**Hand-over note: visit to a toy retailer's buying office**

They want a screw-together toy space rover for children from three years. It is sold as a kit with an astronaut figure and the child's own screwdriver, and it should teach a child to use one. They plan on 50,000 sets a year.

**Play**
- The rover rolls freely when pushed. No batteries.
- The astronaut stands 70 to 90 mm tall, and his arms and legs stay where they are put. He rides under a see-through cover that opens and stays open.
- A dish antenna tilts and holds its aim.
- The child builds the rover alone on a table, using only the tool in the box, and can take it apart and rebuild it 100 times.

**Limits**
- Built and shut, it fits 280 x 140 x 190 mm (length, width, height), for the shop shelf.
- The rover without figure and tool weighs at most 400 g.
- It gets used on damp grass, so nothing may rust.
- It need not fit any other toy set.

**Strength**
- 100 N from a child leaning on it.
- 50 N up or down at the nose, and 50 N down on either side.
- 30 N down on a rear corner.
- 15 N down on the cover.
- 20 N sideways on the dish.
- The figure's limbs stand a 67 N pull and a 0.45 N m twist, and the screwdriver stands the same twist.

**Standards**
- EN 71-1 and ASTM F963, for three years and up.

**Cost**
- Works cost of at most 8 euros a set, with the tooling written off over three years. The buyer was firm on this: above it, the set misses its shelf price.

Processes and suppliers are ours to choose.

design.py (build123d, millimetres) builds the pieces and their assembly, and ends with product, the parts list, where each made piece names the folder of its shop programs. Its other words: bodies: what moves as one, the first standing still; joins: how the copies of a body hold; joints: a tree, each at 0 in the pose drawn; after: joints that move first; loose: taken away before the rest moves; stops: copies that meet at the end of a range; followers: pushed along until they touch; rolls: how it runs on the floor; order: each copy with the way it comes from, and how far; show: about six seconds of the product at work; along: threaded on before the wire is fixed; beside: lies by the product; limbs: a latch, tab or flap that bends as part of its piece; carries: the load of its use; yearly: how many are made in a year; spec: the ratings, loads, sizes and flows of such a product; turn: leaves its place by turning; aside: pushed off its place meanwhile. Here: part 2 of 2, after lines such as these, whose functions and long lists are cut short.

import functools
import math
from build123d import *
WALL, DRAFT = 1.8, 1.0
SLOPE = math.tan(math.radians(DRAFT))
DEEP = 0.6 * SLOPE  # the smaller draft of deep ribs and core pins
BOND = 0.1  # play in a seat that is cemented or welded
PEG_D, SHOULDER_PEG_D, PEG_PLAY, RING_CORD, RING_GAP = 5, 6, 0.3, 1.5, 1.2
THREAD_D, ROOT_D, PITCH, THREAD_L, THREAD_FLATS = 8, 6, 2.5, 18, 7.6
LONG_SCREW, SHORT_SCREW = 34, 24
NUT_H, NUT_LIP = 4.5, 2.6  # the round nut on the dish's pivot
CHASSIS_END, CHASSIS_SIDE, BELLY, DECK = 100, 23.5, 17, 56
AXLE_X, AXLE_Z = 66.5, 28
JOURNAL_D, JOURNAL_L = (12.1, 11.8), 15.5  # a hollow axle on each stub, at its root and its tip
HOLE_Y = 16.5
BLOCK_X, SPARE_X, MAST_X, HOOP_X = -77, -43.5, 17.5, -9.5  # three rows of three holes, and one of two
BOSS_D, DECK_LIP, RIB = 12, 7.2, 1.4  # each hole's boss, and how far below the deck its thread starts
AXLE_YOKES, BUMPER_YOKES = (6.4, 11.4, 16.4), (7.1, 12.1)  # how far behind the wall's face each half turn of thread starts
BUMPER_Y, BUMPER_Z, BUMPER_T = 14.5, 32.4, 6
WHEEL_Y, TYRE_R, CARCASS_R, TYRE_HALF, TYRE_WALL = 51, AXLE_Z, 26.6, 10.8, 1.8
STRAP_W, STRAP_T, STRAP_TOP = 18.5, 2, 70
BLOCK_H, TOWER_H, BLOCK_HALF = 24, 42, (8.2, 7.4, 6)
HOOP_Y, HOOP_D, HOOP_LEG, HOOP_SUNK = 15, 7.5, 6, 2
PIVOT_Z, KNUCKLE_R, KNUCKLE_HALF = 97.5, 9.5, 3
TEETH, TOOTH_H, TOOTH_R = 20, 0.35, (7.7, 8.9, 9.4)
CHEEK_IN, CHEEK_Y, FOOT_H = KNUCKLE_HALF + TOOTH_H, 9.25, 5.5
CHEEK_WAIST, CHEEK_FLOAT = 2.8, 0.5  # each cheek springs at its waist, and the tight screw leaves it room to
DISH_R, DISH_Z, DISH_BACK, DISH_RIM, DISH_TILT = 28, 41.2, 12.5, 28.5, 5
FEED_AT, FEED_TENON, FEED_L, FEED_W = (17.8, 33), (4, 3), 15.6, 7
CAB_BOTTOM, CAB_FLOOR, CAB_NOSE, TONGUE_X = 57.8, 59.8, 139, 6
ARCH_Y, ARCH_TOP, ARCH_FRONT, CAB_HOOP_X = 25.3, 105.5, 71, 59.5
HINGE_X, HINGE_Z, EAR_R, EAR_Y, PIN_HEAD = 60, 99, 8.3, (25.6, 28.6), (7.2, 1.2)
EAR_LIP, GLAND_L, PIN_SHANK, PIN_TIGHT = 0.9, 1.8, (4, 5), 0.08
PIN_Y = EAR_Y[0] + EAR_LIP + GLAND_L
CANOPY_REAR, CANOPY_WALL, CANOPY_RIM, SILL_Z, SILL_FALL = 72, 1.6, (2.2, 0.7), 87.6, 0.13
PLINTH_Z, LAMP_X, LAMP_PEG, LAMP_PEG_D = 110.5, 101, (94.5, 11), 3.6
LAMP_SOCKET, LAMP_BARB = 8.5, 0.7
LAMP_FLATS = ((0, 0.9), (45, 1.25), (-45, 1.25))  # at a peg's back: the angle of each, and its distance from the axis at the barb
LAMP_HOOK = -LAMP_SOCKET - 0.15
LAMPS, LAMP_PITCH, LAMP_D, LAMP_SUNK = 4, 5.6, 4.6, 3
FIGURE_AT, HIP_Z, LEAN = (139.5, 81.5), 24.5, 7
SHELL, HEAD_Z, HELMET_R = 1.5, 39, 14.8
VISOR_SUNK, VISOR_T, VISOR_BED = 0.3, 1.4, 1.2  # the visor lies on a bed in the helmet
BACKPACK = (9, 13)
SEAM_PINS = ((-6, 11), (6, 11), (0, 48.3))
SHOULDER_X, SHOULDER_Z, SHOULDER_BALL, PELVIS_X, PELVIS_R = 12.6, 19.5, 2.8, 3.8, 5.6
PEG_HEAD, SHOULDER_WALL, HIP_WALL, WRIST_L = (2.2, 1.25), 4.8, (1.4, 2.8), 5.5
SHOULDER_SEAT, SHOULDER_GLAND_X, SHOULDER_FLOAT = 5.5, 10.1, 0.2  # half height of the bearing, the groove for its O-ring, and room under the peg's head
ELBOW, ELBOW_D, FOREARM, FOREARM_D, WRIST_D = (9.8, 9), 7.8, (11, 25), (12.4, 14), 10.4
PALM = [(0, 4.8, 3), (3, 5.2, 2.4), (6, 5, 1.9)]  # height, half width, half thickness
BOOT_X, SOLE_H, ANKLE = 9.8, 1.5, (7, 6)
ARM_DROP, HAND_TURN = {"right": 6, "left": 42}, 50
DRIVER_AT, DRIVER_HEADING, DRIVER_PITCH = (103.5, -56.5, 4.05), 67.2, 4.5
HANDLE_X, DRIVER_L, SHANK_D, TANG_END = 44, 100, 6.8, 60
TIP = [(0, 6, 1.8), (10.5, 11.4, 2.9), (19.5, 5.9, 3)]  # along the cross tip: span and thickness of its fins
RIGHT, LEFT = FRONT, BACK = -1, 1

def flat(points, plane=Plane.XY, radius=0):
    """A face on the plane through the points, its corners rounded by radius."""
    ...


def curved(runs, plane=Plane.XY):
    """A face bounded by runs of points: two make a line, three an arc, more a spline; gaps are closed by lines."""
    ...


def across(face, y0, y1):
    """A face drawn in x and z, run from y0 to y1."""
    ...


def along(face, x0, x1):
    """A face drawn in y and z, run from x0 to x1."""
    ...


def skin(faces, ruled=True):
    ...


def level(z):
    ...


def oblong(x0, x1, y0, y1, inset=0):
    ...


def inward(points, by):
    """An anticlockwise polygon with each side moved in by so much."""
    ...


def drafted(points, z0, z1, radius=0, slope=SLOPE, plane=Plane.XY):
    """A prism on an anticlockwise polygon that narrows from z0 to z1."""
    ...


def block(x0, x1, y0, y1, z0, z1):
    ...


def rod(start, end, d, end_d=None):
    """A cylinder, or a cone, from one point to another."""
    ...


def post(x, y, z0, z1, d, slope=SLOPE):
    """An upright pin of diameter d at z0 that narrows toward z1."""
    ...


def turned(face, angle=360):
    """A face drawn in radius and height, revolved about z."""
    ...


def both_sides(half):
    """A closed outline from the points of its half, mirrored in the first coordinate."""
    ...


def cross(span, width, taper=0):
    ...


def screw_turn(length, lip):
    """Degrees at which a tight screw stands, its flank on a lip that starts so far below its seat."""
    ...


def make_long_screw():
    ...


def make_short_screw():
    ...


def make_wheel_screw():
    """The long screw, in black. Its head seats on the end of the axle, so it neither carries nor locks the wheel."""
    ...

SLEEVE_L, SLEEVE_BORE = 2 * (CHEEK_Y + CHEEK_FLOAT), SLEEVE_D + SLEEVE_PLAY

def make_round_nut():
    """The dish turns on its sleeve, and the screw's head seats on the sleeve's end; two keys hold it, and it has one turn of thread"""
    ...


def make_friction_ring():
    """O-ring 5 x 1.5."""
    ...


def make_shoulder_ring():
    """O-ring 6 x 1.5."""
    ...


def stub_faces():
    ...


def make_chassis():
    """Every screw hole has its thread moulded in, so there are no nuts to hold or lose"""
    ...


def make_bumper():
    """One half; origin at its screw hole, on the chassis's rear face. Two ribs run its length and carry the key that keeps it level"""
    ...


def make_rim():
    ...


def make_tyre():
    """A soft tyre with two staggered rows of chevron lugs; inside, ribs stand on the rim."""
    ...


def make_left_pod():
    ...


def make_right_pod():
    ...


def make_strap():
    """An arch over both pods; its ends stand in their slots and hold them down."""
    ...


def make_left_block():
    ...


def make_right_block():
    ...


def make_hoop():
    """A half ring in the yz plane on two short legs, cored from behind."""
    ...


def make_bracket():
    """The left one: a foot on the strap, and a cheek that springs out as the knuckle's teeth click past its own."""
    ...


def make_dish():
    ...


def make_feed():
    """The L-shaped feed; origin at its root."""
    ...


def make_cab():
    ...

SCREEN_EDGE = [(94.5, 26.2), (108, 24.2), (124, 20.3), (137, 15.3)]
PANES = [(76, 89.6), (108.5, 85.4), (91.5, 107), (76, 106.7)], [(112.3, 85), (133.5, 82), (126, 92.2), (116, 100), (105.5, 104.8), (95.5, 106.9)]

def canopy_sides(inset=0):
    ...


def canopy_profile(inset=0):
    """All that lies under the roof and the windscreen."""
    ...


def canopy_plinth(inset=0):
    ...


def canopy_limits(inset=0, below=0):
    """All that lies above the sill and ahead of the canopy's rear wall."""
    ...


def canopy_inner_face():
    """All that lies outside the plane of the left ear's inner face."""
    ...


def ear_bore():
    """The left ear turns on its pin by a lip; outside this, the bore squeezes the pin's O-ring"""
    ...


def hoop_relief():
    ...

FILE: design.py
def make_canopy():
    width, height = CANOPY_RIM
    with BuildPart() as part:
        add(canopy_sides() & canopy_profile())
        # Panes lie a little below their frames, and a raised rim runs round the rear edge
        add([across(flat(pane), -45, 45) - canopy_sides(0.35) for pane in PANES], mode=Mode.SUBTRACT)
        add(drafted([(x, -y) for x, y in SCREEN_EDGE] + SCREEN_EDGE[::-1], 112, 78) - canopy_profile(0.3), mode=Mode.SUBTRACT)
        band = across(flat([(69, 80), (CANOPY_REAR + width + 0.5, 80), (CANOPY_REAR + width, 112), (69, 112)]), -45, 45)
        add([canopy_plinth(), canopy_sides(-height) & canopy_profile(-height) & band])
        rear_wall = canopy_inner_face() - canopy_limits(CANOPY_WALL, 10)
        add((canopy_sides(CANOPY_WALL) & canopy_profile(CANOPY_WALL)).fuse(canopy_plinth(CANOPY_WALL)) - [rear_wall, rear_wall.mirror(Plane.XZ)], mode=Mode.SUBTRACT)
        add(canopy_limits(), mode=Mode.INTERSECT)
        add(hoop_relief(), mode=Mode.SUBTRACT)
        neck = CANOPY_REAR + 1.3
        outline = curved([[(HINGE_X, HINGE_Z + EAR_R), (HINGE_X - EAR_R, HINGE_Z), (HINGE_X, HINGE_Z - EAR_R)], [(neck, HINGE_Z - EAR_R), (neck, HINGE_Z + EAR_R)]])
        ear = (across(outline, 20, EAR_Y[1]) & canopy_inner_face()) - ear_bore()
        add([ear, ear.mirror(Plane.XZ)])
        # Sockets for the light bar's pegs, tied by a rib
        x, y = LAMP_PEG
        add([post(x, s * y, PLINTH_Z - 1, PLINTH_Z - LAMP_SOCKET, 6.6) for s in (RIGHT, LEFT)])
        add(drafted(oblong(x - 0.7, x + 0.7, -y, y), PLINTH_Z - 1, PLINTH_Z - LAMP_SOCKET + 1))
        add([post(x, s * y, PLINTH_Z, PLINTH_Z - LAMP_SOCKET, LAMP_PEG_D + 0.3, DEEP) for s in (RIGHT, LEFT)], mode=Mode.SUBTRACT)
    return part.part


def make_hinge_pin():
    """Carries its O-ring in with it, and its tight shank is welded into the cab up to its shoulder. The cross is a dummy."""
    r, head, height = PEG_D / 2, PIN_HEAD[0] / 2, PIN_HEAD[1]
    shank, shoulder = (PIN_SHANK[0] + PIN_TIGHT) / 2, ARCH_Y - PIN_Y
    tip = shoulder - PIN_SHANK[1]
    with BuildPart() as part:
        with BuildSketch(Plane.XZ):
            Polygon((0, tip), (shank - 0.4, tip), (shank, tip + 0.5), (shank, shoulder), (r - 0.1, shoulder), (r, shoulder + 0.3), (r, 0),
                    (head, 0), (head - 0.1, height - 0.4), (head - 0.5, height), (0, height), align=None)
        revolve(axis=Axis.Z)
        add(drafted(cross(5.4, 1.3), height, height - 0.7), mode=Mode.SUBTRACT)
        add(post(0, 0, tip, -1, 1.6), mode=Mode.SUBTRACT)
    return part.part


def light_bar_body(inset=0, below=0):
    """Origin on the plinth, under the front face; a crowned top stands between two shoulders, and falls away at the rear."""
    step = [(9.3, 9.4)] if not inset else []
    wall = [(14.3 - inset, -below), (14 - inset, 8.5 - inset), *step]
    crown = [(8.8 - inset, 11.1 - 1.3 * inset), (0, 12.1 - inset), (inset - 8.8, 11.1 - 1.3 * inset)]
    section = curved([*([point] for point in wall), crown, *([(-y, z)] for y, z in reversed(wall))])
    front = inset + LAMP_SUNK * inset / 1.5
    side = curved([[(-front, -below), (-front - 0.3, 13)], [(-10, 13 - inset), (-17.5, 11.6 - inset), (inset - 22.6, 8.6 - inset / 2)], [(inset - 22.9, -below)]])
    plan = drafted(inward([(-25, -11.5), (-17.5, -14.8), (2, -14.8), (2, 14.8), (-17.5, 14.8), (-25, 11.5)], inset), -2, 14)
    return along(section, -25, 1) & across(side, -16, 16) & plan


def lamp_recess(outset=0):
    half = [(12.6, 1), (12.5, 7.2), (8, 8), (7.7, 9.6)]
    return drafted(inward(both_sides(half), -outset), 1, -LAMP_SUNK - outset, plane=Plane.YZ)


def light_bar_heel():
    return across(flat([(-24, -1), (-17.5, -1), (-24, 4.2)]), -16, 16)


def barbed_peg():
    """Thinned on three flats at its back, it bends through its round socket."""
    r, hook = LAMP_PEG_D / 2, LAMP_HOOK
    peg = post(0, 0, 0, hook - 0.5, LAMP_PEG_D, DEEP).fuse(rod((LAMP_BARB, 0, hook), (LAMP_BARB, 0, hook - 2), LAMP_PEG_D - 0.3, 1.6))
    return peg - [Rot(0, 0, turn) * across(flat([(-r - 1, 0), (-r - 1, hook - 3), (-left, hook - 3), (-left, hook), (-r - 0.1, 0)]), -3, 3) for turn, left in LAMP_FLATS]


def make_light_bar():
    x, y = LAMP_PEG[0] - LAMP_X, LAMP_PEG[1]
    with BuildPart() as part:
        add(light_bar_body())
        add([light_bar_body(1.5, 1), light_bar_heel()], mode=Mode.SUBTRACT)
        add(lamp_recess(), mode=Mode.SUBTRACT)
        with Locations(Plane.YZ.offset(-LAMP_SUNK - 0.1) * Pos(0, 4.8)), GridLocations(LAMP_PITCH, 0, LAMPS, 1):  # dummy lamps
            Cone(LAMP_D / 2, LAMP_D / 2 - 0.8, 0.8, align=(Align.CENTER, Align.CENTER, Align.MIN))
        for side in (RIGHT, LEFT):
            add(drafted(oblong(x - 2, x + 2.4, side * (y + 0.4) - 2.3, side * (y + 0.4) + 2.3), 11, 0) & light_bar_body(0.7))
            add(Pos(x, side * y) * barbed_peg())
    return part.part


# Astronaut

def half_oval(profile, depth, side):
    """Half a turned body, front or back, its depth scaled by that ratio."""
    half = turned(profile, 180).transform_geometry(Matrix([[1, 0, 0, 0], [0, depth, 0, 0], [0, 0, 1, 0], [0, 0, 0, 1]]))
    return half if side == BACK else Rot(0, 0, 180) * half


def helmet(side, inset=0):
    r, depth = HELMET_R - inset, (17.2 if side == FRONT else 13.5) - inset
    arc = Edge.make_ellipse(r, depth, start_angle=0, end_angle=90 if side == FRONT else 84)
    quarter = Face(Wire([arc, *Wire.make_polygon([arc @ 1, *[(0, (arc @ 1).Y)] * (side == BACK), (0, 0), arc @ 0], close=False).edges()]))
    dome = Rot(0, 90, 0) * Solid.revolve(quarter, 360, Axis.Y)
    return Pos(0, 0, HEAD_Z) * (dome if side == BACK else Rot(0, 0, 180) * dome)


def torso_body(side, inset=0):
    """Half the helmet, chest and pelvis, less inset."""
    belt = [[(10.6, 6.4), (11.7, 7.2), (11.4, 8.4)]] if not inset else [[(10.8 - inset, 6.4 + inset)]]
    chest = curved([[(0, 5.9 + inset)], *belt, [(11.4 - inset, 8.5 + inset / 3), (12.3 - inset, 15), (12.2 - inset, 22), (11.4 - inset, 28)], [(0, 29)]])
    collar = curved([[(0, 23 + inset)], [(11 - inset, 24.4 + inset / 2), (12.5 - inset, 27), (12.9 - inset, 29.6)], [(12.2 - inset, 31), (0, 32)]])
    r = PELVIS_R - inset
    crotch = along(curved([[(r, 0), (0.7 * r, -0.7 * r), (0, -r), (-0.7 * r, -0.7 * r), (-r, 0)], [(-r - 1, 8.5), (r + 1, 8.5)]]), -5, 5)
    half = PELVIS_X - inset / SHELL * (PELVIS_X - HIP_WALL[0] - 0.1)
    pelvis = drafted(oblong(-half, half, -11, 11), 0, -8 * side, slope=1.5 * SLOPE, plane=Plane.XZ) & crotch
    with BuildPart() as part:
        add(half_oval(chest, 0.93 if side == FRONT else 0.72, side))
        add(half_oval(collar, 1.1 if side == FRONT else 0.85, side))
        add([helmet(side, inset), pelvis])
        if side == BACK:
            half, depth = BACKPACK
            add(drafted(oblong(-half, half, 10.5, 31.5, inset), -2, inset - depth, 4 - inset, 4 * SLOPE, Plane.XZ))
    return part.part


def visor_outline(inset=0):
    """All that lies behind the visor, seen from the front."""
    brow = [(16, 30), (16, 49.2), (8.8, 49.2), (2.8, 43.6)]
    return drafted(inward(both_sides(brow), inset - 0.2), 20, -1, plane=Plane.XZ)


def visor_window(inset=0):
    return visor_outline(inset) & along(flat([(-20, 25), (-12 - inset, 25), (-2 - inset, 39.5), (-2 - inset, 52), (-20, 52)]), -18, 18)


def visor_recess(outset=0):
    return visor_window() - helmet(FRONT, VISOR_SUNK + VISOR_T + BOND + outset)


def visor_bed():
    """The wall behind the visor; it widens toward the front, for the core's draft."""
    brow = [(18, 29), (18, 50.2), (8.3, 50.2), (2.3, 44.6)]
    side = along(flat([(-20, 28), (-8, 28), (0, 39), (0, 52), (-20, 52)]), -19, 19)
    return (drafted(both_sides(brow), -1, 20, slope=-SLOPE, plane=Plane.XZ) & side) - helmet(FRONT, VISOR_SUNK + VISOR_T + BOND + VISOR_BED)


def shoulder_gland():
    """A groove in the left shoulder's bearing, which squeezes the O-ring onto the peg; its floor has a lead-in at the seam"""
    bore, floor = SHOULDER_PEG_D / 2, SHOULDER_PEG_D / 2 + RING_GAP
    x0, x1 = SHOULDER_GLAND_X - GLAND_L / 2, SHOULDER_GLAND_X + GLAND_L / 2
    sides = about_x(flat([(x0 - 0.1, 0), (x1 + 0.1, 0), (x1 + 0.1, bore), (x1 - 0.1, floor + RING_GAP), (x0 + 0.1, floor + RING_GAP), (x0 - 0.1, bore)]))
    lead_in = along(flat([(0, -floor - 0.3), (2, 0.8 - floor), (2, floor - 0.8), (0, floor + 0.3), (-2, floor - 0.8), (-2, 0.8 - floor)]), x0 - 1, x1 + 1)
    return sides & rod((x0 - 1, 0, 0), (x1 + 1, 0, 0), 2 * floor).fuse(lead_in)


def limb_bores():
    """The bearings of the four pegs, a recess or groove for each ring, and room for the fillet at each shoulder peg's root"""
    hips = [rod((s * HIP_WALL[1], 0, 0), (s * 16, 0, 0), PEG_D + 2 * RING_CORD + 0.4) for s in (RIGHT, LEFT)]
    bore, gland = (SHOULDER_PEG_D + PEG_PLAY) / 2, shoulder_gland()
    half = [(SHOULDER_X - 0.5, bore), (SHOULDER_X, bore + 0.5), (16, bore + 0.5), (16, 0)]
    shoulders = Pos(0, 0, SHOULDER_Z) * about_x(flat(both_sides(half[::-1]))).fuse(gland, gland.mirror(Plane.YZ))
    return [*hips, shoulders, rod((-16, 0, 0), (16, 0, 0), PEG_D + PEG_PLAY)]


def torso_shell(side):
    near = block(-20, 20, 0, 25 * side, -10, 60)
    with BuildPart() as part:
        add(torso_body(side))
        crest = drafted(both_sides([(3, 44.6), (7, 56)]), 0, -20 * side, plane=Plane.XZ)
        add(crest & helmet(side, -0.45))
        for s in (RIGHT, LEFT):
            add(rod((s * 7, 0, SHOULDER_Z), (s * SHOULDER_X, 0, SHOULDER_Z), 15, 10.6) & near)
            add(rod((s * 9, 0, 33), (s * 14.5, 0, 33), 8.8, 7.4).fuse(rod((s * 14, 0, 33), (s * 15.1, 0, 33), 5.6, 4)) & near)
        if side == FRONT:
            plate = curved([[(0, 5)], [(12, 7), (12.8, 12), (13.1, 18)], [(0, 19)]])
            add(across(flat(oblong(-6.2, 6.2, 9.6, 15.6), radius=2.2), -15, -5) & half_oval(plate, 0.93, side))
            # A raised strip runs down the pelvis
            r = PELVIS_R + 0.4
            add(drafted(oblong(-1.7, 1.7, -4, 7), 0, 9, plane=Plane.XZ) & along(curved([[(0, -r), (-0.7 * r, -0.7 * r), (-r, 0)], [(-r - 1, 8.5), (0, 8.5)]]), -5, 5))
        else:
            # Pads on the sides of the pack
            add(drafted(oblong(-BACKPACK[0] - 0.6, BACKPACK[0] + 0.6, 17, 28), -2, 3 - BACKPACK[1], 2, 4 * SLOPE, Plane.XZ))
        seat = oblong(SHOULDER_X - SHOULDER_WALL - 0.1, SHOULDER_X + 3, SHOULDER_Z - SHOULDER_SEAT, SHOULDER_Z + SHOULDER_SEAT)
        seat = drafted(seat, -10 * side, 0, slope=DEEP, plane=Plane.XZ)
        add(torso_body(side, SHELL) - [seat, seat.mirror(Plane.YZ), *([visor_bed()] if side == FRONT else [])], mode=Mode.SUBTRACT)
        add(limb_bores(), mode=Mode.SUBTRACT)
        # Pins and sockets that locate the weld
        envelope = torso_body(side, SHELL / 2)
        for x, z in SEAM_PINS:
            add(rod((x, 0, z), (x, 18 * side, z), 4.2, 4.8) & envelope)
            if side == FRONT:
                add(rod((x, 0, z), (x, 2.5, z), 1.9, 1.8))
            else:
                add(rod((x, 0, z), (x, 4, z), 2.1, 2), mode=Mode.SUBTRACT)
        if side == FRONT:
            add(visor_recess(), mode=Mode.SUBTRACT)
    return part.part


def make_torso_front():
    return torso_shell(FRONT)


def make_torso_back():
    return torso_shell(BACK)


def make_visor():
    """Cemented on its bed all over."""
    with BuildPart() as part:
        add(helmet(FRONT, VISOR_SUNK) - helmet(FRONT, VISOR_SUNK + VISOR_T))
        add(visor_window(0.15), mode=Mode.INTERSECT)
    return part.part


def headed_peg(x0, neck, d=PEG_D):
    """A limb's pivot, from x0 toward -x; its head is trapped in the shells."""
    wider, t = PEG_HEAD
    return rod((x0 + 1.5, 0, 0), (x0 - neck - 0.1, 0, 0), d).fuse(rod((x0 - neck, 0, 0), (x0 - neck - t, 0, 0), d + wider, d + wider - 0.6))


def upper_arm_plane():
    """Origin in the shoulder's ball, x toward the elbow."""
    return Plane((SHOULDER_BALL, 0, 0), x_dir=(ELBOW[0] - SHOULDER_BALL, -ELBOW[1], 0), z_dir=(0, 0, 1))


def arm_hollow(outset=0):
    """The upper arm is cored from below, short of the elbow"""
    return upper_arm_plane() * drafted(oblong(0, 7.6, -1.4, 1.4, -outset), -6, 1.4 + outset, 1.2)


def wrist_plane():
    """Origin in the left forearm's mouth, z outward."""
    return Plane((ELBOW[0], -FOREARM[1], 0), x_dir=(1, 0, 0), z_dir=(0, -1, 0))


def forearm_hollow(outset=0):
    """In the wrist's frame: the forearm's bore, and a pin that cores the elbow"""
    floor, r = FOREARM[0] + 2.2 - FOREARM[1] - outset, WRIST_D / 2 - 0.9 + outset
    pin, tip = 1.7 + outset, ELBOW[1] - 1 - FOREARM[1] - outset
    return turned(flat([(0, 0), (r + 0.1, 0), (r - 0.15, floor + 0.8), (r - 1, floor), (pin, floor), (pin - 0.1, tip), (0, tip)]))


def wrist_seat(keyed, play=0):
    """The mouth of a forearm, along -z, less play; a flat takes the tool bit's torque"""
    bore = post(0, 0, 0, -WRIST_L, WRIST_D - play)
    return bore & drafted(oblong(-7, 7, -7, (WRIST_D - play) / 2 - 0.6), 0, -WRIST_L) if keyed else bore


def arm(cuff):
    """A left arm, lying along -y; origin at the shoulder's face."""
    x, (start, end), (small, large), upper = ELBOW[0], FOREARM, FOREARM_D, upper_arm_plane()
    elbow, length = ELBOW_D / 2, math.dist((SHOULDER_BALL, 0), ELBOW)
    if cuff:
        r = large / 2
        outline = [(0, start - 0.6), (r - 0.6, start), (r, start + 0.4), (r, start + 3.2), (r - 0.4, start + 3.4), (r - 0.5, end - 0.5), (r - 1, end), (0, end)]
    else:
        outline = [(0, start - 0.6), (small / 2 - 1, start), (small / 2, start + 1), (large / 2, end - 2.4), (large / 2 - 0.9, end), (0, end)]
    shoulder_cap = [[(0, -4.3), (3.04, -3.04), (4.3, 0)], [(4.7, 5.6), (elbow, 5.9)]]
    elbow_ball = [(elbow, length), (0.7 * elbow, length + 0.7 * elbow), (0, length + elbow)]
    with BuildPart() as part:
        add(Plane(upper.origin, x_dir=(0, 0, -1), z_dir=upper.x_dir) * turned(curved([*shoulder_cap, elbow_ball])))
        add(block(-10, 0, -20, 20, -10, 10), mode=Mode.SUBTRACT)
        add(Plane((x, 0, 0), x_dir=(0, 0, -1), z_dir=(0, -1, 0)) * turned(flat(outline)))
        if cuff:
            add(rod((x + 5.6, -start - 4.2, 0), (x + 5.6, 2 - end, 0), 4, 3.4))  # ridge along the gauntlet
        add(rod((x, -ELBOW[1], 0), (x, -start, 0), ELBOW_D - 0.2, ELBOW_D + 1.4))  # the elbow flares into the forearm
        add([headed_peg(0, SHOULDER_WALL + SHOULDER_FLOAT, SHOULDER_PEG_D), rod((0.05, 0, 0), (-0.5, 0, 0), SHOULDER_PEG_D + 1, SHOULDER_PEG_D - 0.1)])
        add([wrist_plane() * wrist_seat(keyed=not cuff), wrist_plane() * forearm_hollow(), arm_hollow()], mode=Mode.SUBTRACT)
    return part.part


def make_left_arm():
    return arm(cuff=True)


def make_right_arm():
    return arm(cuff=False).mirror(Plane.YZ)


def wrist_plug(keyed):
    """A hollow plug with a lead-in, cemented in a forearm."""
    lead_in = rod((0, 0, -WRIST_L), (0, 0, 0), WRIST_D - 1, WRIST_D + 6)
    return (wrist_seat(keyed, BOND) & lead_in) - post(0, 0, -WRIST_L, -1.6, WRIST_D - 3.6)


def cross_point(rows):
    """Four fins along z through rows of height, span and thickness."""
    return skin([flat(cross(span, width, 3 * SLOPE), level(z)) for z, span, width in rows])


def make_tool_bit():
    with BuildPart() as part:
        add(wrist_plug(keyed=True))
        add(cross_point([(0, WRIST_D - 1.4, 3.3), (8.5, 7.6, 2.35), (12.7, 6.4, 2.1), (13.5, 5, 1.6)]))
    return part.part


def digit(root, tip):
    """A round-ended finger from one point to another."""
    length = math.dist(root, tip)
    outline = curved([[(0, 0), (1.6, 0)], [(1.45, length), (1.05, length + 1), (0.4, length + 1.4)], [(0, length + 1.4)]])
    return Plane(root, x_dir=(0, 1, 0), z_dir=Vector(tip) - Vector(root)) * turned(outline)


def make_hand():
    """Three fingers and a thumb, along z and spread along x."""
    with BuildPart() as part:
        add(wrist_plug(keyed=False))
        for z, a, b in PALM:
            with BuildSketch(level(z)):
                Ellipse(a, b)
        loft()
        add([digit((u, 0, 3.5), (1.15 * u, 0, 10.4 - abs(u) / 5)) for u in (-3.3, 0, 3.3)])
        add(digit((-2.5, 0, 2), (-6.6, 0, 4.2)))
    return part.part


def leg_rows(rows, inset=0):
    """Sections of a left leg: height over the floor, centre x, half width, reach forward and back of the hip, corner radius."""
    faces = []
    for z, x, a, front, back, r in rows:
        y, a, front, back = leg_seam(z - HIP_Z), a - inset, front - inset, back - inset
        fore, aft = a - 0.04 * (front + y), a - 0.04 * (back - y)
        face = flat([(x + fore, -front), (x + a, y), (x + aft, back), (x - aft, back), (x - a, y), (x - fore, -front)], level(z - HIP_Z))
        faces.append(face.fillet_2d(max(r - inset, 0.6), [v for v in face.vertices() if abs(v.Y - y) > 1e-3]))
    return faces


def leg_seam(z):
    """The leg is widest in the plane through the hip and the ankle."""
    return ANKLE[0] * min(z, 0) / (ANKLE[1] - HIP_Z)


BOOT = [(SOLE_H, BOOT_X, 6, 10.8, 12.6, 2.4), (6.5, BOOT_X, 5.8, 9.7, 11.6, 2.6), (9.6, BOOT_X - 0.2, 5.3, 6.8, 10.4, 2.8), (11.2, BOOT_X - 0.4, 4.7, 3, 9.2, 2.8)]
THIGH = [(9.5, 9.2, 4.7, 3.4, 9.6, 2.6), (13.5, 9, 5.3, 5.4, 8.6, 3), (19, 8.5, 4.7, 5.5, 6.8, 3),
         (HIP_Z, 8.1, 4.1, 5.1, 5.1, 3), (HIP_Z + 3.1, 8, 3.8, 4, 4, 2.6), (HIP_Z + 4.9, 7.8, 2.8, 2, 2, 1.4)]


def sole_plug(play=0):
    """The mouth of the hollow boot."""
    z, x, a, front, back, r = BOOT[0]
    return skin(leg_rows([(z, x, a, front, back, r), (z + 3, x, a - 0.05, front - 0.05, back - 0.05, r)], SHELL + 0.2 - play))


def leg_core(outset=0):
    """The hollow in boot and thigh"""
    boot = skin(leg_rows([(4.4, BOOT_X, 5.9, 10.2, 12, 2.4), (8.6 + outset, BOOT_X - 0.1, 5.4, 6.6, 10.9, 2.8)], SHELL + 0.2 - outset))
    thigh = skin([flat(oblong(6.3, 12.4, -2.8, 7.6, -outset), level(8.5 - HIP_Z), 1.5), flat(oblong(6.5, 10, -2.4, 2, -outset), level(2.6 + outset), 1.5)])
    return sole_plug(outset).fuse(boot, thigh)


@functools.cache
def leg():
    """The left one; origin on the hip axis, in the figure's middle."""
    y, z = ANKLE[0], ANKLE[1] - HIP_Z
    with BuildPart() as part:
        add([skin(leg_rows(BOOT), False), skin(leg_rows(THIGH), False)])
        add([rod((BOOT_X, y, z), (BOOT_X + s * 6.5, y, z), 7.2, 6.2).fuse(rod((BOOT_X, y, z), (BOOT_X + s * 7.1, y, z), 4.4, 3.6)) for s in (RIGHT, LEFT)])
        face = HIP_WALL[1] + RING_GAP
        add([rod((face, 0, 0), (face + 1.8, 0, 0), PEG_D + 2 * RING_CORD), headed_peg(face, face - HIP_WALL[0])])
        add(leg_core(), mode=Mode.SUBTRACT)
    return part.part


def make_left_leg():
    return leg()


def make_right_leg():
    return leg().mirror(Plane.YZ)


def make_sole():
    """Closes the boot; origin on the floor under the hip axis."""
    z, x, a, front, back, r = BOOT[0]
    with BuildPart() as part:
        add(skin(leg_rows([(0, x, a + 0.1, front + 0.5, back + 0.1, r), (SOLE_H, x, a + 0.3, front + 0.7, back + 0.3, r)])).moved(Pos(-x, 0, HIP_Z)))
        add((sole_plug(-BOND) - block(0, 20, -20, 20, SOLE_H + 2.6 - HIP_Z, 0)).moved(Pos(-x, 0, HIP_Z)))
        add(drafted(oblong(-2.6, 2.6, 2.9 - front, back - 2.9), SOLE_H + 3, SOLE_H, 0.8), mode=Mode.SUBTRACT)
    return part.part


# Screwdriver

def about_x(profile, angle=360):
    return Solid.revolve(profile, angle, Axis.X)


def tang(play=0):
    """A square, on its corner, that takes the torque."""
    r = SHANK_D / 2 + 1.3 + play
    return along(flat([(r, 0), (0, r), (-r, 0), (0, -r)]), HANDLE_X + 4, TANG_END)


def make_blade():
    x, r = HANDLE_X, SHANK_D / 2
    with BuildPart() as part:
        add(Rot(0, 90, 0) * cross_point(TIP))
        with BuildSketch():  # shank, and a collar inside the handle
            Polygon((0.3, 0), (x + 4.2, 0), (x + 4.2, 5), (x + 2.2, 5), (x + 2.1, r), (19, r), (0.3, 1.2), align=None)
        revolve(axis=Axis.X)
        add(tang())
        add(rod((TANG_END, 0, 0), (15, 0, 0), 4.2, 3), mode=Mode.SUBTRACT)
    return part.part


GRIP = [(HANDLE_X + 0.8, 7.1), (56, 8), (72, 9.7), (86, 10.5), (93, 10.1), (98, 7.7), (DRIVER_L, 3.5)]


def grip_body(inset=0):
    """Half the handle, above z = 0."""
    curve = inward([(HANDLE_X + 0.8, -9), (DRIVER_L, -9), *GRIP[::-1]], inset)[2:][::-1]
    nose = [(HANDLE_X + inset, 0)] + ([] if inset else [(HANDLE_X + 0.1, 6.4)])
    curve[0] = (HANDLE_X + max(inset + 0.1, 0.8), curve[0][1])
    return about_x(curved([nose, curve, [(curve[-1][0], 0)]]), 180)


def grip_mouth():
    return rod((HANDLE_X - 1, 0, 0), (HANDLE_X + 2.1, 0, 0), SHANK_D + 2 * BOND)


def make_grip():
    """One of two like halves: a pin on one side, a socket on the other."""
    with BuildPart() as part:
        add(grip_body())
        add(grip_body(WALL), mode=Mode.SUBTRACT)
        # Ribs round the tang, pins and sockets
        envelope = grip_body(WALL / 2)
        add([drafted(oblong(x - 0.75, x + 0.75, -12, 12), 12, 0) & envelope for x in (HANDLE_X + 5.15, TANG_END - 2, 76)])
        add([tang(0.15), grip_mouth()], mode=Mode.SUBTRACT)
        for x, y in ((66, 4.7), (88, 6.2)):
            add([post(x, s * y, 12, 0, 4.9) & envelope for s in (RIGHT, LEFT)])
            add(post(x, y, 0, -2.5, 1.9))
            add(post(x, -y, 0, 3.5, 2.1), mode=Mode.SUBTRACT)
        # Dimples
        dimples, spine = [], Edge.make_spline([Vector(*p) for p in GRIP])
        for degrees, first, count in ((0, 53, 3), (0, 85, 3), (27, 54, 9), (-27, 54, 9), (50, 67, 6), (-50, 67, 6)):
            for k in range(count):
                x = first + k * (5.1 if degrees else 4.6)
                r = spine.intersect(Plane.YZ.offset(x))[0].Y
                y, z = r * math.sin(math.radians(degrees)), r * math.cos(math.radians(degrees))
                dimples.append(post(x, y, z + 1.5, z - 0.55, 1.45, 0.1))
        add(dimples, mode=Mode.SUBTRACT)
    return part.part


# Where things go

WHEELS = {"front right wheel": (AXLE_X, RIGHT), "rear right wheel": (-AXLE_X, RIGHT), "front left wheel": (AXLE_X, LEFT), "rear left wheel": (-AXLE_X, LEFT)}


def seat(at, outward):
    """The plane on which a screw's head bears; for a level screw its y is up."""
    return Plane(at, x_dir=(1, 0, 0) if outward[2] else (-outward[1], outward[0], 0), z_dir=outward)


# Each screw: its seat, its length, and how far below the seat the first lip of its thread starts
SIDES = (1, RIGHT), (2, LEFT)
SCREWS = {
    **{f"Wheel screw-{k}": (face.offset(JOURNAL_L), LONG_SCREW, JOURNAL_L + AXLE_YOKES[0]) for k, face in enumerate(stub_faces(), 1)},
    **{f"Short screw-{k}": (seat((-CHASSIS_END - BUMPER_T, side * BUMPER_Y, BUMPER_Z), (-1, 0, 0)), SHORT_SCREW, BUMPER_T + BUMPER_YOKES[0]) for k, side in SIDES},
    "Short screw-3": (seat((MAST_X, -CHEEK_Y - CHEEK_FLOAT, PIVOT_Z), (0, -1, 0)), SHORT_SCREW, SLEEVE_L + NUT_H - NUT_LIP),
    **{f"Long screw-{k}": (seat((BLOCK_X, side * HOLE_Y, DECK + BLOCK_H), (0, 0, 1)), LONG_SCREW, BLOCK_H + DECK_LIP) for k, side in SIDES},
    **{f"Long screw-{k + 2}": (seat((MAST_X, side * HOLE_Y, STRAP_TOP + FOOT_H), (0, 0, 1)), LONG_SCREW, STRAP_TOP + FOOT_H - DECK + DECK_LIP) for k, side in SIDES},
}


def screw_places(piece):
    return [plane.location * Rot(0, 0, screw_turn(length, lip)) for name, (plane, length, lip) in SCREWS.items() if name.startswith(piece)]


NUT_PLACE = SCREWS["Short screw-3"][0].location * Pos(0, 0, -SLEEVE_L - NUT_H)
WHEEL_PLACES = [seat((x, side * WHEEL_Y, AXLE_Z), (0, side, 0)).location for x, side in WHEELS.values()]
DISH_PLACE = Pos(MAST_X, 0, PIVOT_Z) * Rot(0, -DISH_TILT, 0)
STANCE = Pos(*FIGURE_AT, HIP_Z)
TORSO_PLACE = STANCE * Rot(LEAN, 0, 0)
RIGHT_ARM_PLACE = TORSO_PLACE * Pos(-SHOULDER_X, 0, SHOULDER_Z) * Rot(ARM_DROP["right"], 0, 0)
LEFT_ARM_PLACE = TORSO_PLACE * Pos(SHOULDER_X, 0, SHOULDER_Z) * Rot(ARM_DROP["left"], 0, 0)
BIT_PLACE = RIGHT_ARM_PLACE * Pos(-ELBOW[0], -FOREARM[1], 0) * Rot(90, 0, 0)
HAND_PLACE = LEFT_ARM_PLACE * Pos(ELBOW[0], -FOREARM[1], 0) * Rot(90, 0, 0) * Rot(0, 0, -HAND_TURN)
RING_PLACES = [
    *[Pos(HINGE_X, side * (PIN_Y - GLAND_L / 2), HINGE_Z) * Rot(90, 0, 0) for side in (RIGHT, LEFT)],
    *[STANCE * Pos(side * (HIP_WALL[1] + RING_GAP / 2), 0, 0) * Rot(0, 90, 0) for side in (RIGHT, LEFT)],
]
SHOULDER_RING_PLACES = [TORSO_PLACE * Pos(side * SHOULDER_GLAND_X, 0, SHOULDER_Z) * Rot(0, 90, 0) for side in (RIGHT, LEFT)]
DRIVER_PLACE = Pos(*DRIVER_AT) * Rot(0, 0, DRIVER_HEADING) * Rot(0, -DRIVER_PITCH, 0) * Rot(45, 0, 0)

if __name__ == "__main__":
    rim, tyre, hoop, bumper, bracket, hinge_pin = make_rim(), make_tyre(), make_hoop(), make_bumper(), make_bracket(), make_hinge_pin()
    wheel_screw, short_screw, long_screw, sole, grip_half = make_wheel_screw(), make_short_screw(), make_long_screw(), make_sole(), make_grip()
    friction_ring, shoulder_ring = make_friction_ring(), make_shoulder_ring()
    assembly = Compound(children=[
        Location() * make_chassis(),  # Chassis-1
        *[place * Rot(0, 0, -5) * rim for place in WHEEL_PLACES],  # Rim
        *[place * tyre for place in WHEEL_PLACES],  # Tyre
        *[place * wheel_screw for place in screw_places("Wheel screw")],  # Wheel screw
        *[place * short_screw for place in screw_places("Short screw")],  # Short screw
        *[place * long_screw for place in screw_places("Long screw")],  # Long screw
        NUT_PLACE * make_round_nut(),  # Round nut-1
        *[place * friction_ring for place in RING_PLACES],  # Friction ring
        *[place * shoulder_ring for place in SHOULDER_RING_PLACES],  # Shoulder ring
        *[Pos(-CHASSIS_END, side * BUMPER_Y, BUMPER_Z) * Rot(90 - 90 * side, 0, 0) * bumper for side in (RIGHT, LEFT)],  # Bumper
        Location() * make_right_pod(),  # Right pod-1
        Location() * make_left_pod(),  # Left pod-1
        Pos(MAST_X, 0, 0) * make_strap(),  # Strap-1
        Pos(BLOCK_X, -HOLE_Y, DECK) * make_right_block(),  # Right block-1
        Pos(BLOCK_X, HOLE_Y, DECK) * make_left_block(),  # Left block-1
        Pos(HOOP_X, 0, DECK + BLOCK_H - HOOP_SUNK) * hoop,  # Hoop-1
        Pos(CAB_HOOP_X, 0, ARCH_TOP - HOOP_SUNK) * hoop,  # Hoop-2
        *[Pos(MAST_X, 0, PIVOT_Z) * Rot(0, 0, 90 - 90 * side) * bracket for side in (RIGHT, LEFT)],  # Bracket
        DISH_PLACE * make_dish(),  # Dish-1
        DISH_PLACE * Pos(FEED_AT[0], 0, FEED_AT[1]) * make_feed(),  # Feed-1
        Location() * make_cab(),  # Cab-1
        Location() * make_canopy(),  # Canopy-1
        *[seat((HINGE_X, side * PIN_Y, HINGE_Z), (0, side, 0)).location * hinge_pin for side in (RIGHT, LEFT)],  # Hinge pin
        Pos(LAMP_X, 0, PLINTH_Z) * make_light_bar(),  # Light bar-1
        TORSO_PLACE * make_torso_front(),  # Torso front-1
        TORSO_PLACE * make_torso_back(),  # Torso back-1
        TORSO_PLACE * make_visor(),  # Visor-1
        RIGHT_ARM_PLACE * make_right_arm(),  # Right arm-1
        BIT_PLACE * make_tool_bit(),  # Tool bit-1
        LEFT_ARM_PLACE * make_left_arm(),  # Left arm-1
        HAND_PLACE * make_hand(),  # Hand-1
        STANCE * make_right_leg(),  # Right leg-1
        STANCE * make_left_leg(),  # Left leg-1
        *[Pos(FIGURE_AT[0] + side * BOOT_X, FIGURE_AT[1], 0) * sole for side in (RIGHT, LEFT)],  # Sole
        DRIVER_PLACE * make_blade(),  # Blade-1
        *[DRIVER_PLACE * Rot(turn, 0, 0) * grip_half for turn in (0, 180)],  # Grip
    ])

BLACK, DARK, PALE, WHITE, ORANGE = (f"{colour} plastic" for colour in ("#24211f", "#474441", "#c4bfbb", "#f1eeea", "#f59a0c"))
ACETAL = "acetal (POM)"
MOULDINGS = {
    "Chassis": ("PP", BLACK), "Rim": ("PP", BLACK), "Tyre": ("TPE", "#3b3532 plastic"),
    "Wheel screw": (ACETAL, BLACK), "Short screw": (ACETAL, DARK), "Long screw": (ACETAL, DARK),
    "Round nut": ("PA6", DARK), "Bumper": ("ABS", WHITE), "Right pod": ("PP", ORANGE), "Left pod": ("PP", ORANGE), "Strap": ("PP", DARK),
    "Right block": ("ABS", WHITE), "Left block": ("ABS", WHITE), "Hoop": ("TPE", DARK),
    "Bracket": ("ABS", PALE), "Dish": ("ABS", PALE), "Feed": ("ABS", PALE),
    "Cab": ("ABS", WHITE), "Canopy": ("PC", "clear orange"), "Hinge pin": ("ABS", ORANGE), "Light bar": ("ABS", PALE),
    "Torso front": ("ABS", WHITE), "Torso back": ("ABS", WHITE), "Visor": ("ABS", "#0c0c0c plastic"),
    "Right arm": ("ABS", ORANGE), "Tool bit": ("ABS", WHITE), "Left arm": ("ABS", WHITE), "Hand": ("ABS", ORANGE),
    "Right leg": ("ABS", WHITE), "Left leg": ("ABS", WHITE), "Sole": ("ABS", ORANGE),
    "Blade": ("PA6", "#a9a29e plastic"), "Grip": ("ABS", BLACK),
}

UP, DOWN, ACROSS, FORWARD = [0, 0, 1], [0, 0, -1], [0, 1, 0], [1, 0, 0]
RUN, LIFT, CARRY_HEIGHT, CAB_SLIDE, CLICK = 120, 190, 130, 4, 360 / TEETH
CANOPY_OPEN, DISH_RANGE, HIP_RANGE = 131, [-88.5, 16], [-89.2, 93]
SEATED, CARRY_SLANT = (72, 52), 4  # x and z of the astronaut's hips in the cockpit; he is lowered at a slant, past the hoop

FIGURE = {
    "torso": ["Torso front-1", "Torso back-1", "Visor-1"],
    "right leg": ["Right leg-1", "Sole-1", "Friction ring-3"],
    "left leg": ["Left leg-1", "Sole-2", "Friction ring-4"],
    "right arm": ["Right arm-1", "Tool bit-1", "Shoulder ring-1"],
    "left arm": ["Left arm-1", "Hand-1", "Shoulder ring-2"],
}
ASTRONAUT = [copy for copies in FIGURE.values() for copy in copies]
SCREWDRIVER = ["Blade-1", "Grip-1", "Grip-2"]


def way(place, *direction):
    """A direction of a placed piece, in the rover's frame."""
    return list((place * Pos(*direction)).position - place.position)


def put(copies, direction, travel):
    return {"put": copies.split(", "), "from": list(direction), "travel": travel}


def group(name, first, *steps):
    return {"group": name, "steps": [{"put": [first]}, *steps]}


# The brackets' screws come right out only when the pivot's screw and nut above them are off; till then they rise so far
UNDER_PIVOT = {"Long screw-3": 7.5, "Long screw-4": 7.5}


def screw_joint(name):
    """Every screw is turned in and out with the screwdriver; it is free once its tip has left the thread."""
    plane, length, lip = SCREWS[name]
    return {"name": name.lower(), "type": "screw", "on": "frame", "moves": name.lower(), "at": list(plane.origin), "axis": list(plane.z_dir),
            "pitch": PITCH, "range": [0, round(360 * UNDER_PIVOT.get(name, length - lip + PITCH) / PITCH)], "comes_out": True}


def screw_in(*names):
    return [{**put(name, SCREWS[name][0].z_dir, SCREWS[name][1] + 2), "lead": PITCH, "at": list(SCREWS[name][0].origin)} for name in names]


def hinge(name, on, moves, at, axis, **more):
    return {"name": name, "type": "hinge", "on": on, "moves": moves, "at": list(at), "axis": axis, **more}


SHOULDERS, CHEST = (TORSO_PLACE * Pos(0, 0, SHOULDER_Z)).position, way(TORSO_PLACE, 0, -1, 0)
CARRY_WAY = way(Rot(0, CARRY_SLANT, 0), 0, 0, 1)
SEAT_LIFT = (SEATED[1] - HIP_Z) / CARRY_WAY[2]
CARRY_AXIS = [(SEATED[0] - SEAT_LIFT * CARRY_WAY[0] + FIGURE_AT[1] + side * FIGURE_AT[0]) / 2 for side in (1, -1)] + [0]
CHEEKS = {"right cheek": ("Bracket-1", RIGHT), "left cheek": ("Bracket-2", LEFT)}
CHEEK_ROOT = STRAP_TOP + FOOT_H + 0.1

product = {
    "name": "Space rover construction toy",
    "yearly": 50000,
    "pieces": {
        **{name: {"folder": name.lower().replace(" ", "_"), "material": material, "finish": finish} for name, (material, finish) in MOULDINGS.items()},
        "Wheel screw": {"folder": "long_screw", "material": ACETAL, "finish": BLACK},
        "Friction ring": {"bought": "ORING 5x1.5", "material": "silicone", "finish": "black rubber"},  # 50 Shore A
        "Shoulder ring": {"bought": "ORING 6x1.5", "material": "silicone", "finish": "black rubber"},
    },
    "bodies": {
        "frame": ["Chassis-1"],
        **{wheel: [f"Rim-{k}", f"Tyre-{k}"] for k, wheel in enumerate(WHEELS, 1)},
        **{name.lower(): [name] for name in SCREWS},
        "dish": ["Dish-1", "Feed-1"],
        "canopy": ["Canopy-1", "Light bar-1"],
        **FIGURE,
        "screwdriver": SCREWDRIVER,
    },
    "joins": [
        # The tyres are stretched over a ring on the rims, and the soft hoops are only plugged in
        *[[f"Tyre-{k}", f"Rim-{k}", "press"] for k in (1, 2, 3, 4)],
        ["Hoop-1", "Right block-1", "press"], ["Hoop-1", "Left block-1", "press"], ["Hoop-2", "Cab-1", "press"],
        ["Light bar-1", "Canopy-1", "snap"],
        # ABS is cemented with solvent, or welded by ultrasound; no solvent comes near the canopy
        ["Feed-1", "Dish-1", "glue"], ["Hinge pin-1", "Cab-1", "weld"], ["Hinge pin-2", "Cab-1", "weld"],
        ["Torso front-1", "Torso back-1", "weld"], ["Visor-1", "Torso front-1", "glue"],
        ["Tool bit-1", "Right arm-1", "glue"], ["Hand-1", "Left arm-1", "glue"],
        ["Sole-1", "Right leg-1", "weld"], ["Sole-2", "Left leg-1", "weld"],
        ["Grip-1", "Grip-2", "weld"],
    ],
    # Nothing is driven: a child pushes the rover and sets every joint by hand
    "joints": [
        *[screw_joint(name) for name in SCREWS],
        *[hinge(wheel, "frame", wheel, (x, side * WHEEL_Y, AXLE_Z), ACROSS) for wheel, (x, side) in WHEELS.items()],
        hinge("dish", "frame", "dish", DISH_PLACE.position, ACROSS, range=DISH_RANGE, holds_by=["right cheek", "Dish-1"]),
        # The canopy swings past its hoop. It opens 66 degrees, enough for the astronaut, with the dish upright, and all the way with the dish three clicks back
        hinge("canopy", "frame", "canopy", (HINGE_X, 0, HINGE_Z), [0, -1, 0], range=[0, CANOPY_OPEN], after={"dish": -3 * CLICK}, holds_by=["Friction ring-1", "Canopy-1"]),
        {"name": "astronaut", "type": "turn-slide", "on": "frame", "moves": "torso", "at": CARRY_AXIS, "axis": CARRY_WAY, "about": UP, "range": {"slide": [0, LIFT], "turn": [0, 90]},
         "after": {"astronaut.slide": CARRY_HEIGHT}, "loose": True},
        {"name": "screwdriver", "type": "slide", "on": "frame", "moves": "screwdriver", "at": list(DRIVER_AT), "axis": FORWARD, "range": [0, RUN], "loose": True},
        hinge("right hip", "torso", "right leg", STANCE.position, [1, 0, 0], range=HIP_RANGE, lifted=True, holds_by=["Friction ring-3", "Torso back-1"]),
        hinge("left hip", "torso", "left leg", STANCE.position, [1, 0, 0], range=HIP_RANGE, lifted=True, holds_by=["Friction ring-4", "Torso back-1"]),
        hinge("right shoulder", "torso", "right arm", SHOULDERS, [-1, 0, 0], holds_by=["Shoulder ring-1", "Torso back-1"]),
        hinge("left shoulder", "torso", "left arm", SHOULDERS, [-1, 0, 0], holds_by=["Shoulder ring-2", "Torso back-1"]),
    ],
    "stops": [
        {"joint": "dish", "at": DISH_RANGE[0], "between": ["Dish-1", "Hoop-1"]},
        {"joint": "canopy", "at": 0, "between": ["Canopy-1", "Cab-1"]},
        {"joint": "canopy", "at": CANOPY_OPEN, "between": ["Light bar-1", "Dish-1"]},
        *[{"joint": f"{side.lower()} hip", "at": at, "between": [f"{side} leg-1", shell]} for side in ("Right", "Left") for at, shell in zip(HIP_RANGE, ("Torso front-1", "Torso back-1"))],
    ],
    # Each cheek springs out by the height of a tooth as the dish clicks on
    "limbs": [{"name": name, "of": copy, "box": [[-12, 0, CHEEK_ROOT - PIVOT_Z], [12, CHEEK_Y + 1, KNUCKLE_R + 1]],
               "at": [MAST_X, side * (CHEEK_Y - CHEEK_WAIST / 2), CHEEK_ROOT], "axis": [-side, 0, 0], "range": [0, 1.2]} for name, (copy, side) in CHEEKS.items()],
    "followers": [{"joint": name, "between": [name, "Dish-1"], "toward": -1} for name in CHEEKS],
    "rolls": {"along": [1, 0, 0], "wheels": [[wheel, f"Tyre-{k}"] for k, wheel in enumerate(WHEELS, 1)]},
    "beside": [copy for copy in ASTRONAUT + SCREWDRIVER if " ring" not in copy],
    "order": [
        # At the factory
        *[group(wheel, f"Rim-{k}", put(f"Tyre-{k}", (0, -side, 0), 26)) for k, (wheel, (x, side)) in enumerate(WHEELS.items(), 1)],
        group("dish", "Dish-1", put("Feed-1", way(DISH_PLACE, 1, 0, 0), 20)),
        group("canopy", "Canopy-1", put("Light bar-1", UP, 15)),
        *[group(f"pin {k}", f"Hinge pin-{k}", put(f"Friction ring-{k}", (0, -side, 0), 10)) for k, side in SIDES],
        group("cab", "Cab-1", put("@canopy", UP, 45), *[put(f"@pin {k}", (0, side, 0), 12) for k, side in SIDES]),
        group("right arm", "Right arm-1", put("Tool bit-1", way(BIT_PLACE, 0, 0, 1), 10), put("Shoulder ring-1", FORWARD, 6)),
        group("left arm", "Left arm-1", put("Hand-1", way(HAND_PLACE, 0, 0, 1), 10), put("Shoulder ring-2", (-1, 0, 0), 6)),
        group("right leg", "Right leg-1", put("Sole-1", DOWN, 8), put("Friction ring-3", FORWARD, 6)),
        group("left leg", "Left leg-1", put("Sole-2", DOWN, 8), put("Friction ring-4", (-1, 0, 0), 6)),
        group("astronaut", "Torso back-1", *[put(copy, CHEST, 45) for copy in ("@right leg", "@left leg", "@right arm", "@left arm", "Torso front-1", "Visor-1")]),
        group("screwdriver", "Grip-2", *[put(copy, way(DRIVER_PLACE, 0, 0, 1), 20) for copy in ("Blade-1", "Grip-1")]),
        # By the child, with the rover upright; the cab is set down a little forward and slid back onto the chassis's tab
        {"put": ["Chassis-1"]},
        put("Right pod-1, Left pod-1", UP, 45),
        {"put": ["@cab"], "path": [[CAB_SLIDE, 0, 0], [0, 0, 20]]},
        put("Strap-1", UP, 80),
        put("Bracket-1, Bracket-2", UP, 40), *screw_in("Long screw-3", "Long screw-4"),
        put("Right block-1, Left block-1", UP, 60), *screw_in("Long screw-1", "Long screw-2"),
        put("Bumper-1, Bumper-2", (-1, 0, 0), 15), *screw_in("Short screw-1", "Short screw-2"),
        *[step for k, (wheel, (x, side)) in enumerate(WHEELS.items(), 1) for step in (put(f"@{wheel}", (0, side, 0), 30), *screw_in(f"Wheel screw-{k}"))],
        put("Hoop-1", UP, 35),
        {**put("@dish", UP, 30), "aside": {"Bracket-1": [0, -TOOTH_H, 0], "Bracket-2": [0, TOOTH_H, 0]}},  # the cheeks spring apart
        put("Round nut-1", ACROSS, 30), *screw_in("Short screw-3"),
        put("Hoop-2", UP, 12),
        put("@astronaut", UP, 100), put("@screwdriver", FORWARD, 80),
    ],
    "show": [
        {"move": {"dish": -3 * CLICK, "canopy": 60, "astronaut.slide": CARRY_HEIGHT, "long screw-1": 720}, "seconds": 1.1},
        {"move": {"canopy": 120, "right hip": -89, "left hip": -89, "right shoulder": 30, "left shoulder": 65, "long screw-1": 0}, "seconds": 0.8},
        {"move": {"astronaut.turn": 90}, "seconds": 0.7},
        {"move": {"astronaut.slide": SEAT_LIFT}, "seconds": 0.9},
        {"move": {"canopy": 0}, "seconds": 0.9},
        {"move": {"dish": 0, "roll": -RUN, "screwdriver": RUN}, "seconds": 1.2},
        {"move": {"roll": 0, "screwdriver": 0}, "seconds": 1},
    ],
    "carries": [{"on": ["Chassis-1"], "newtons": 100}],  # a child leaning on it
    "spec": {
        "size": [250, 130, 165],
        "grams": 357,
        "loads": [
            {"on": "Canopy-1", "newtons": 15, "way": DOWN},
            {"on": "Dish-1", "newtons": 20, "way": ACROSS},
            {"on": "Right pod-1", "newtons": 50, "way": DOWN},
            *[{"on": "Cab-1", "newtons": 50, "way": direction, "at": [CAB_NOSE - 10, 0, CAB_FLOOR]} for direction in (DOWN, UP)],
            {"on": "Bumper-2", "newtons": 30, "way": DOWN, "at": [-CHASSIS_END - 1, BUMPER_Y + 35, BUMPER_Z]},
        ],
    },
}
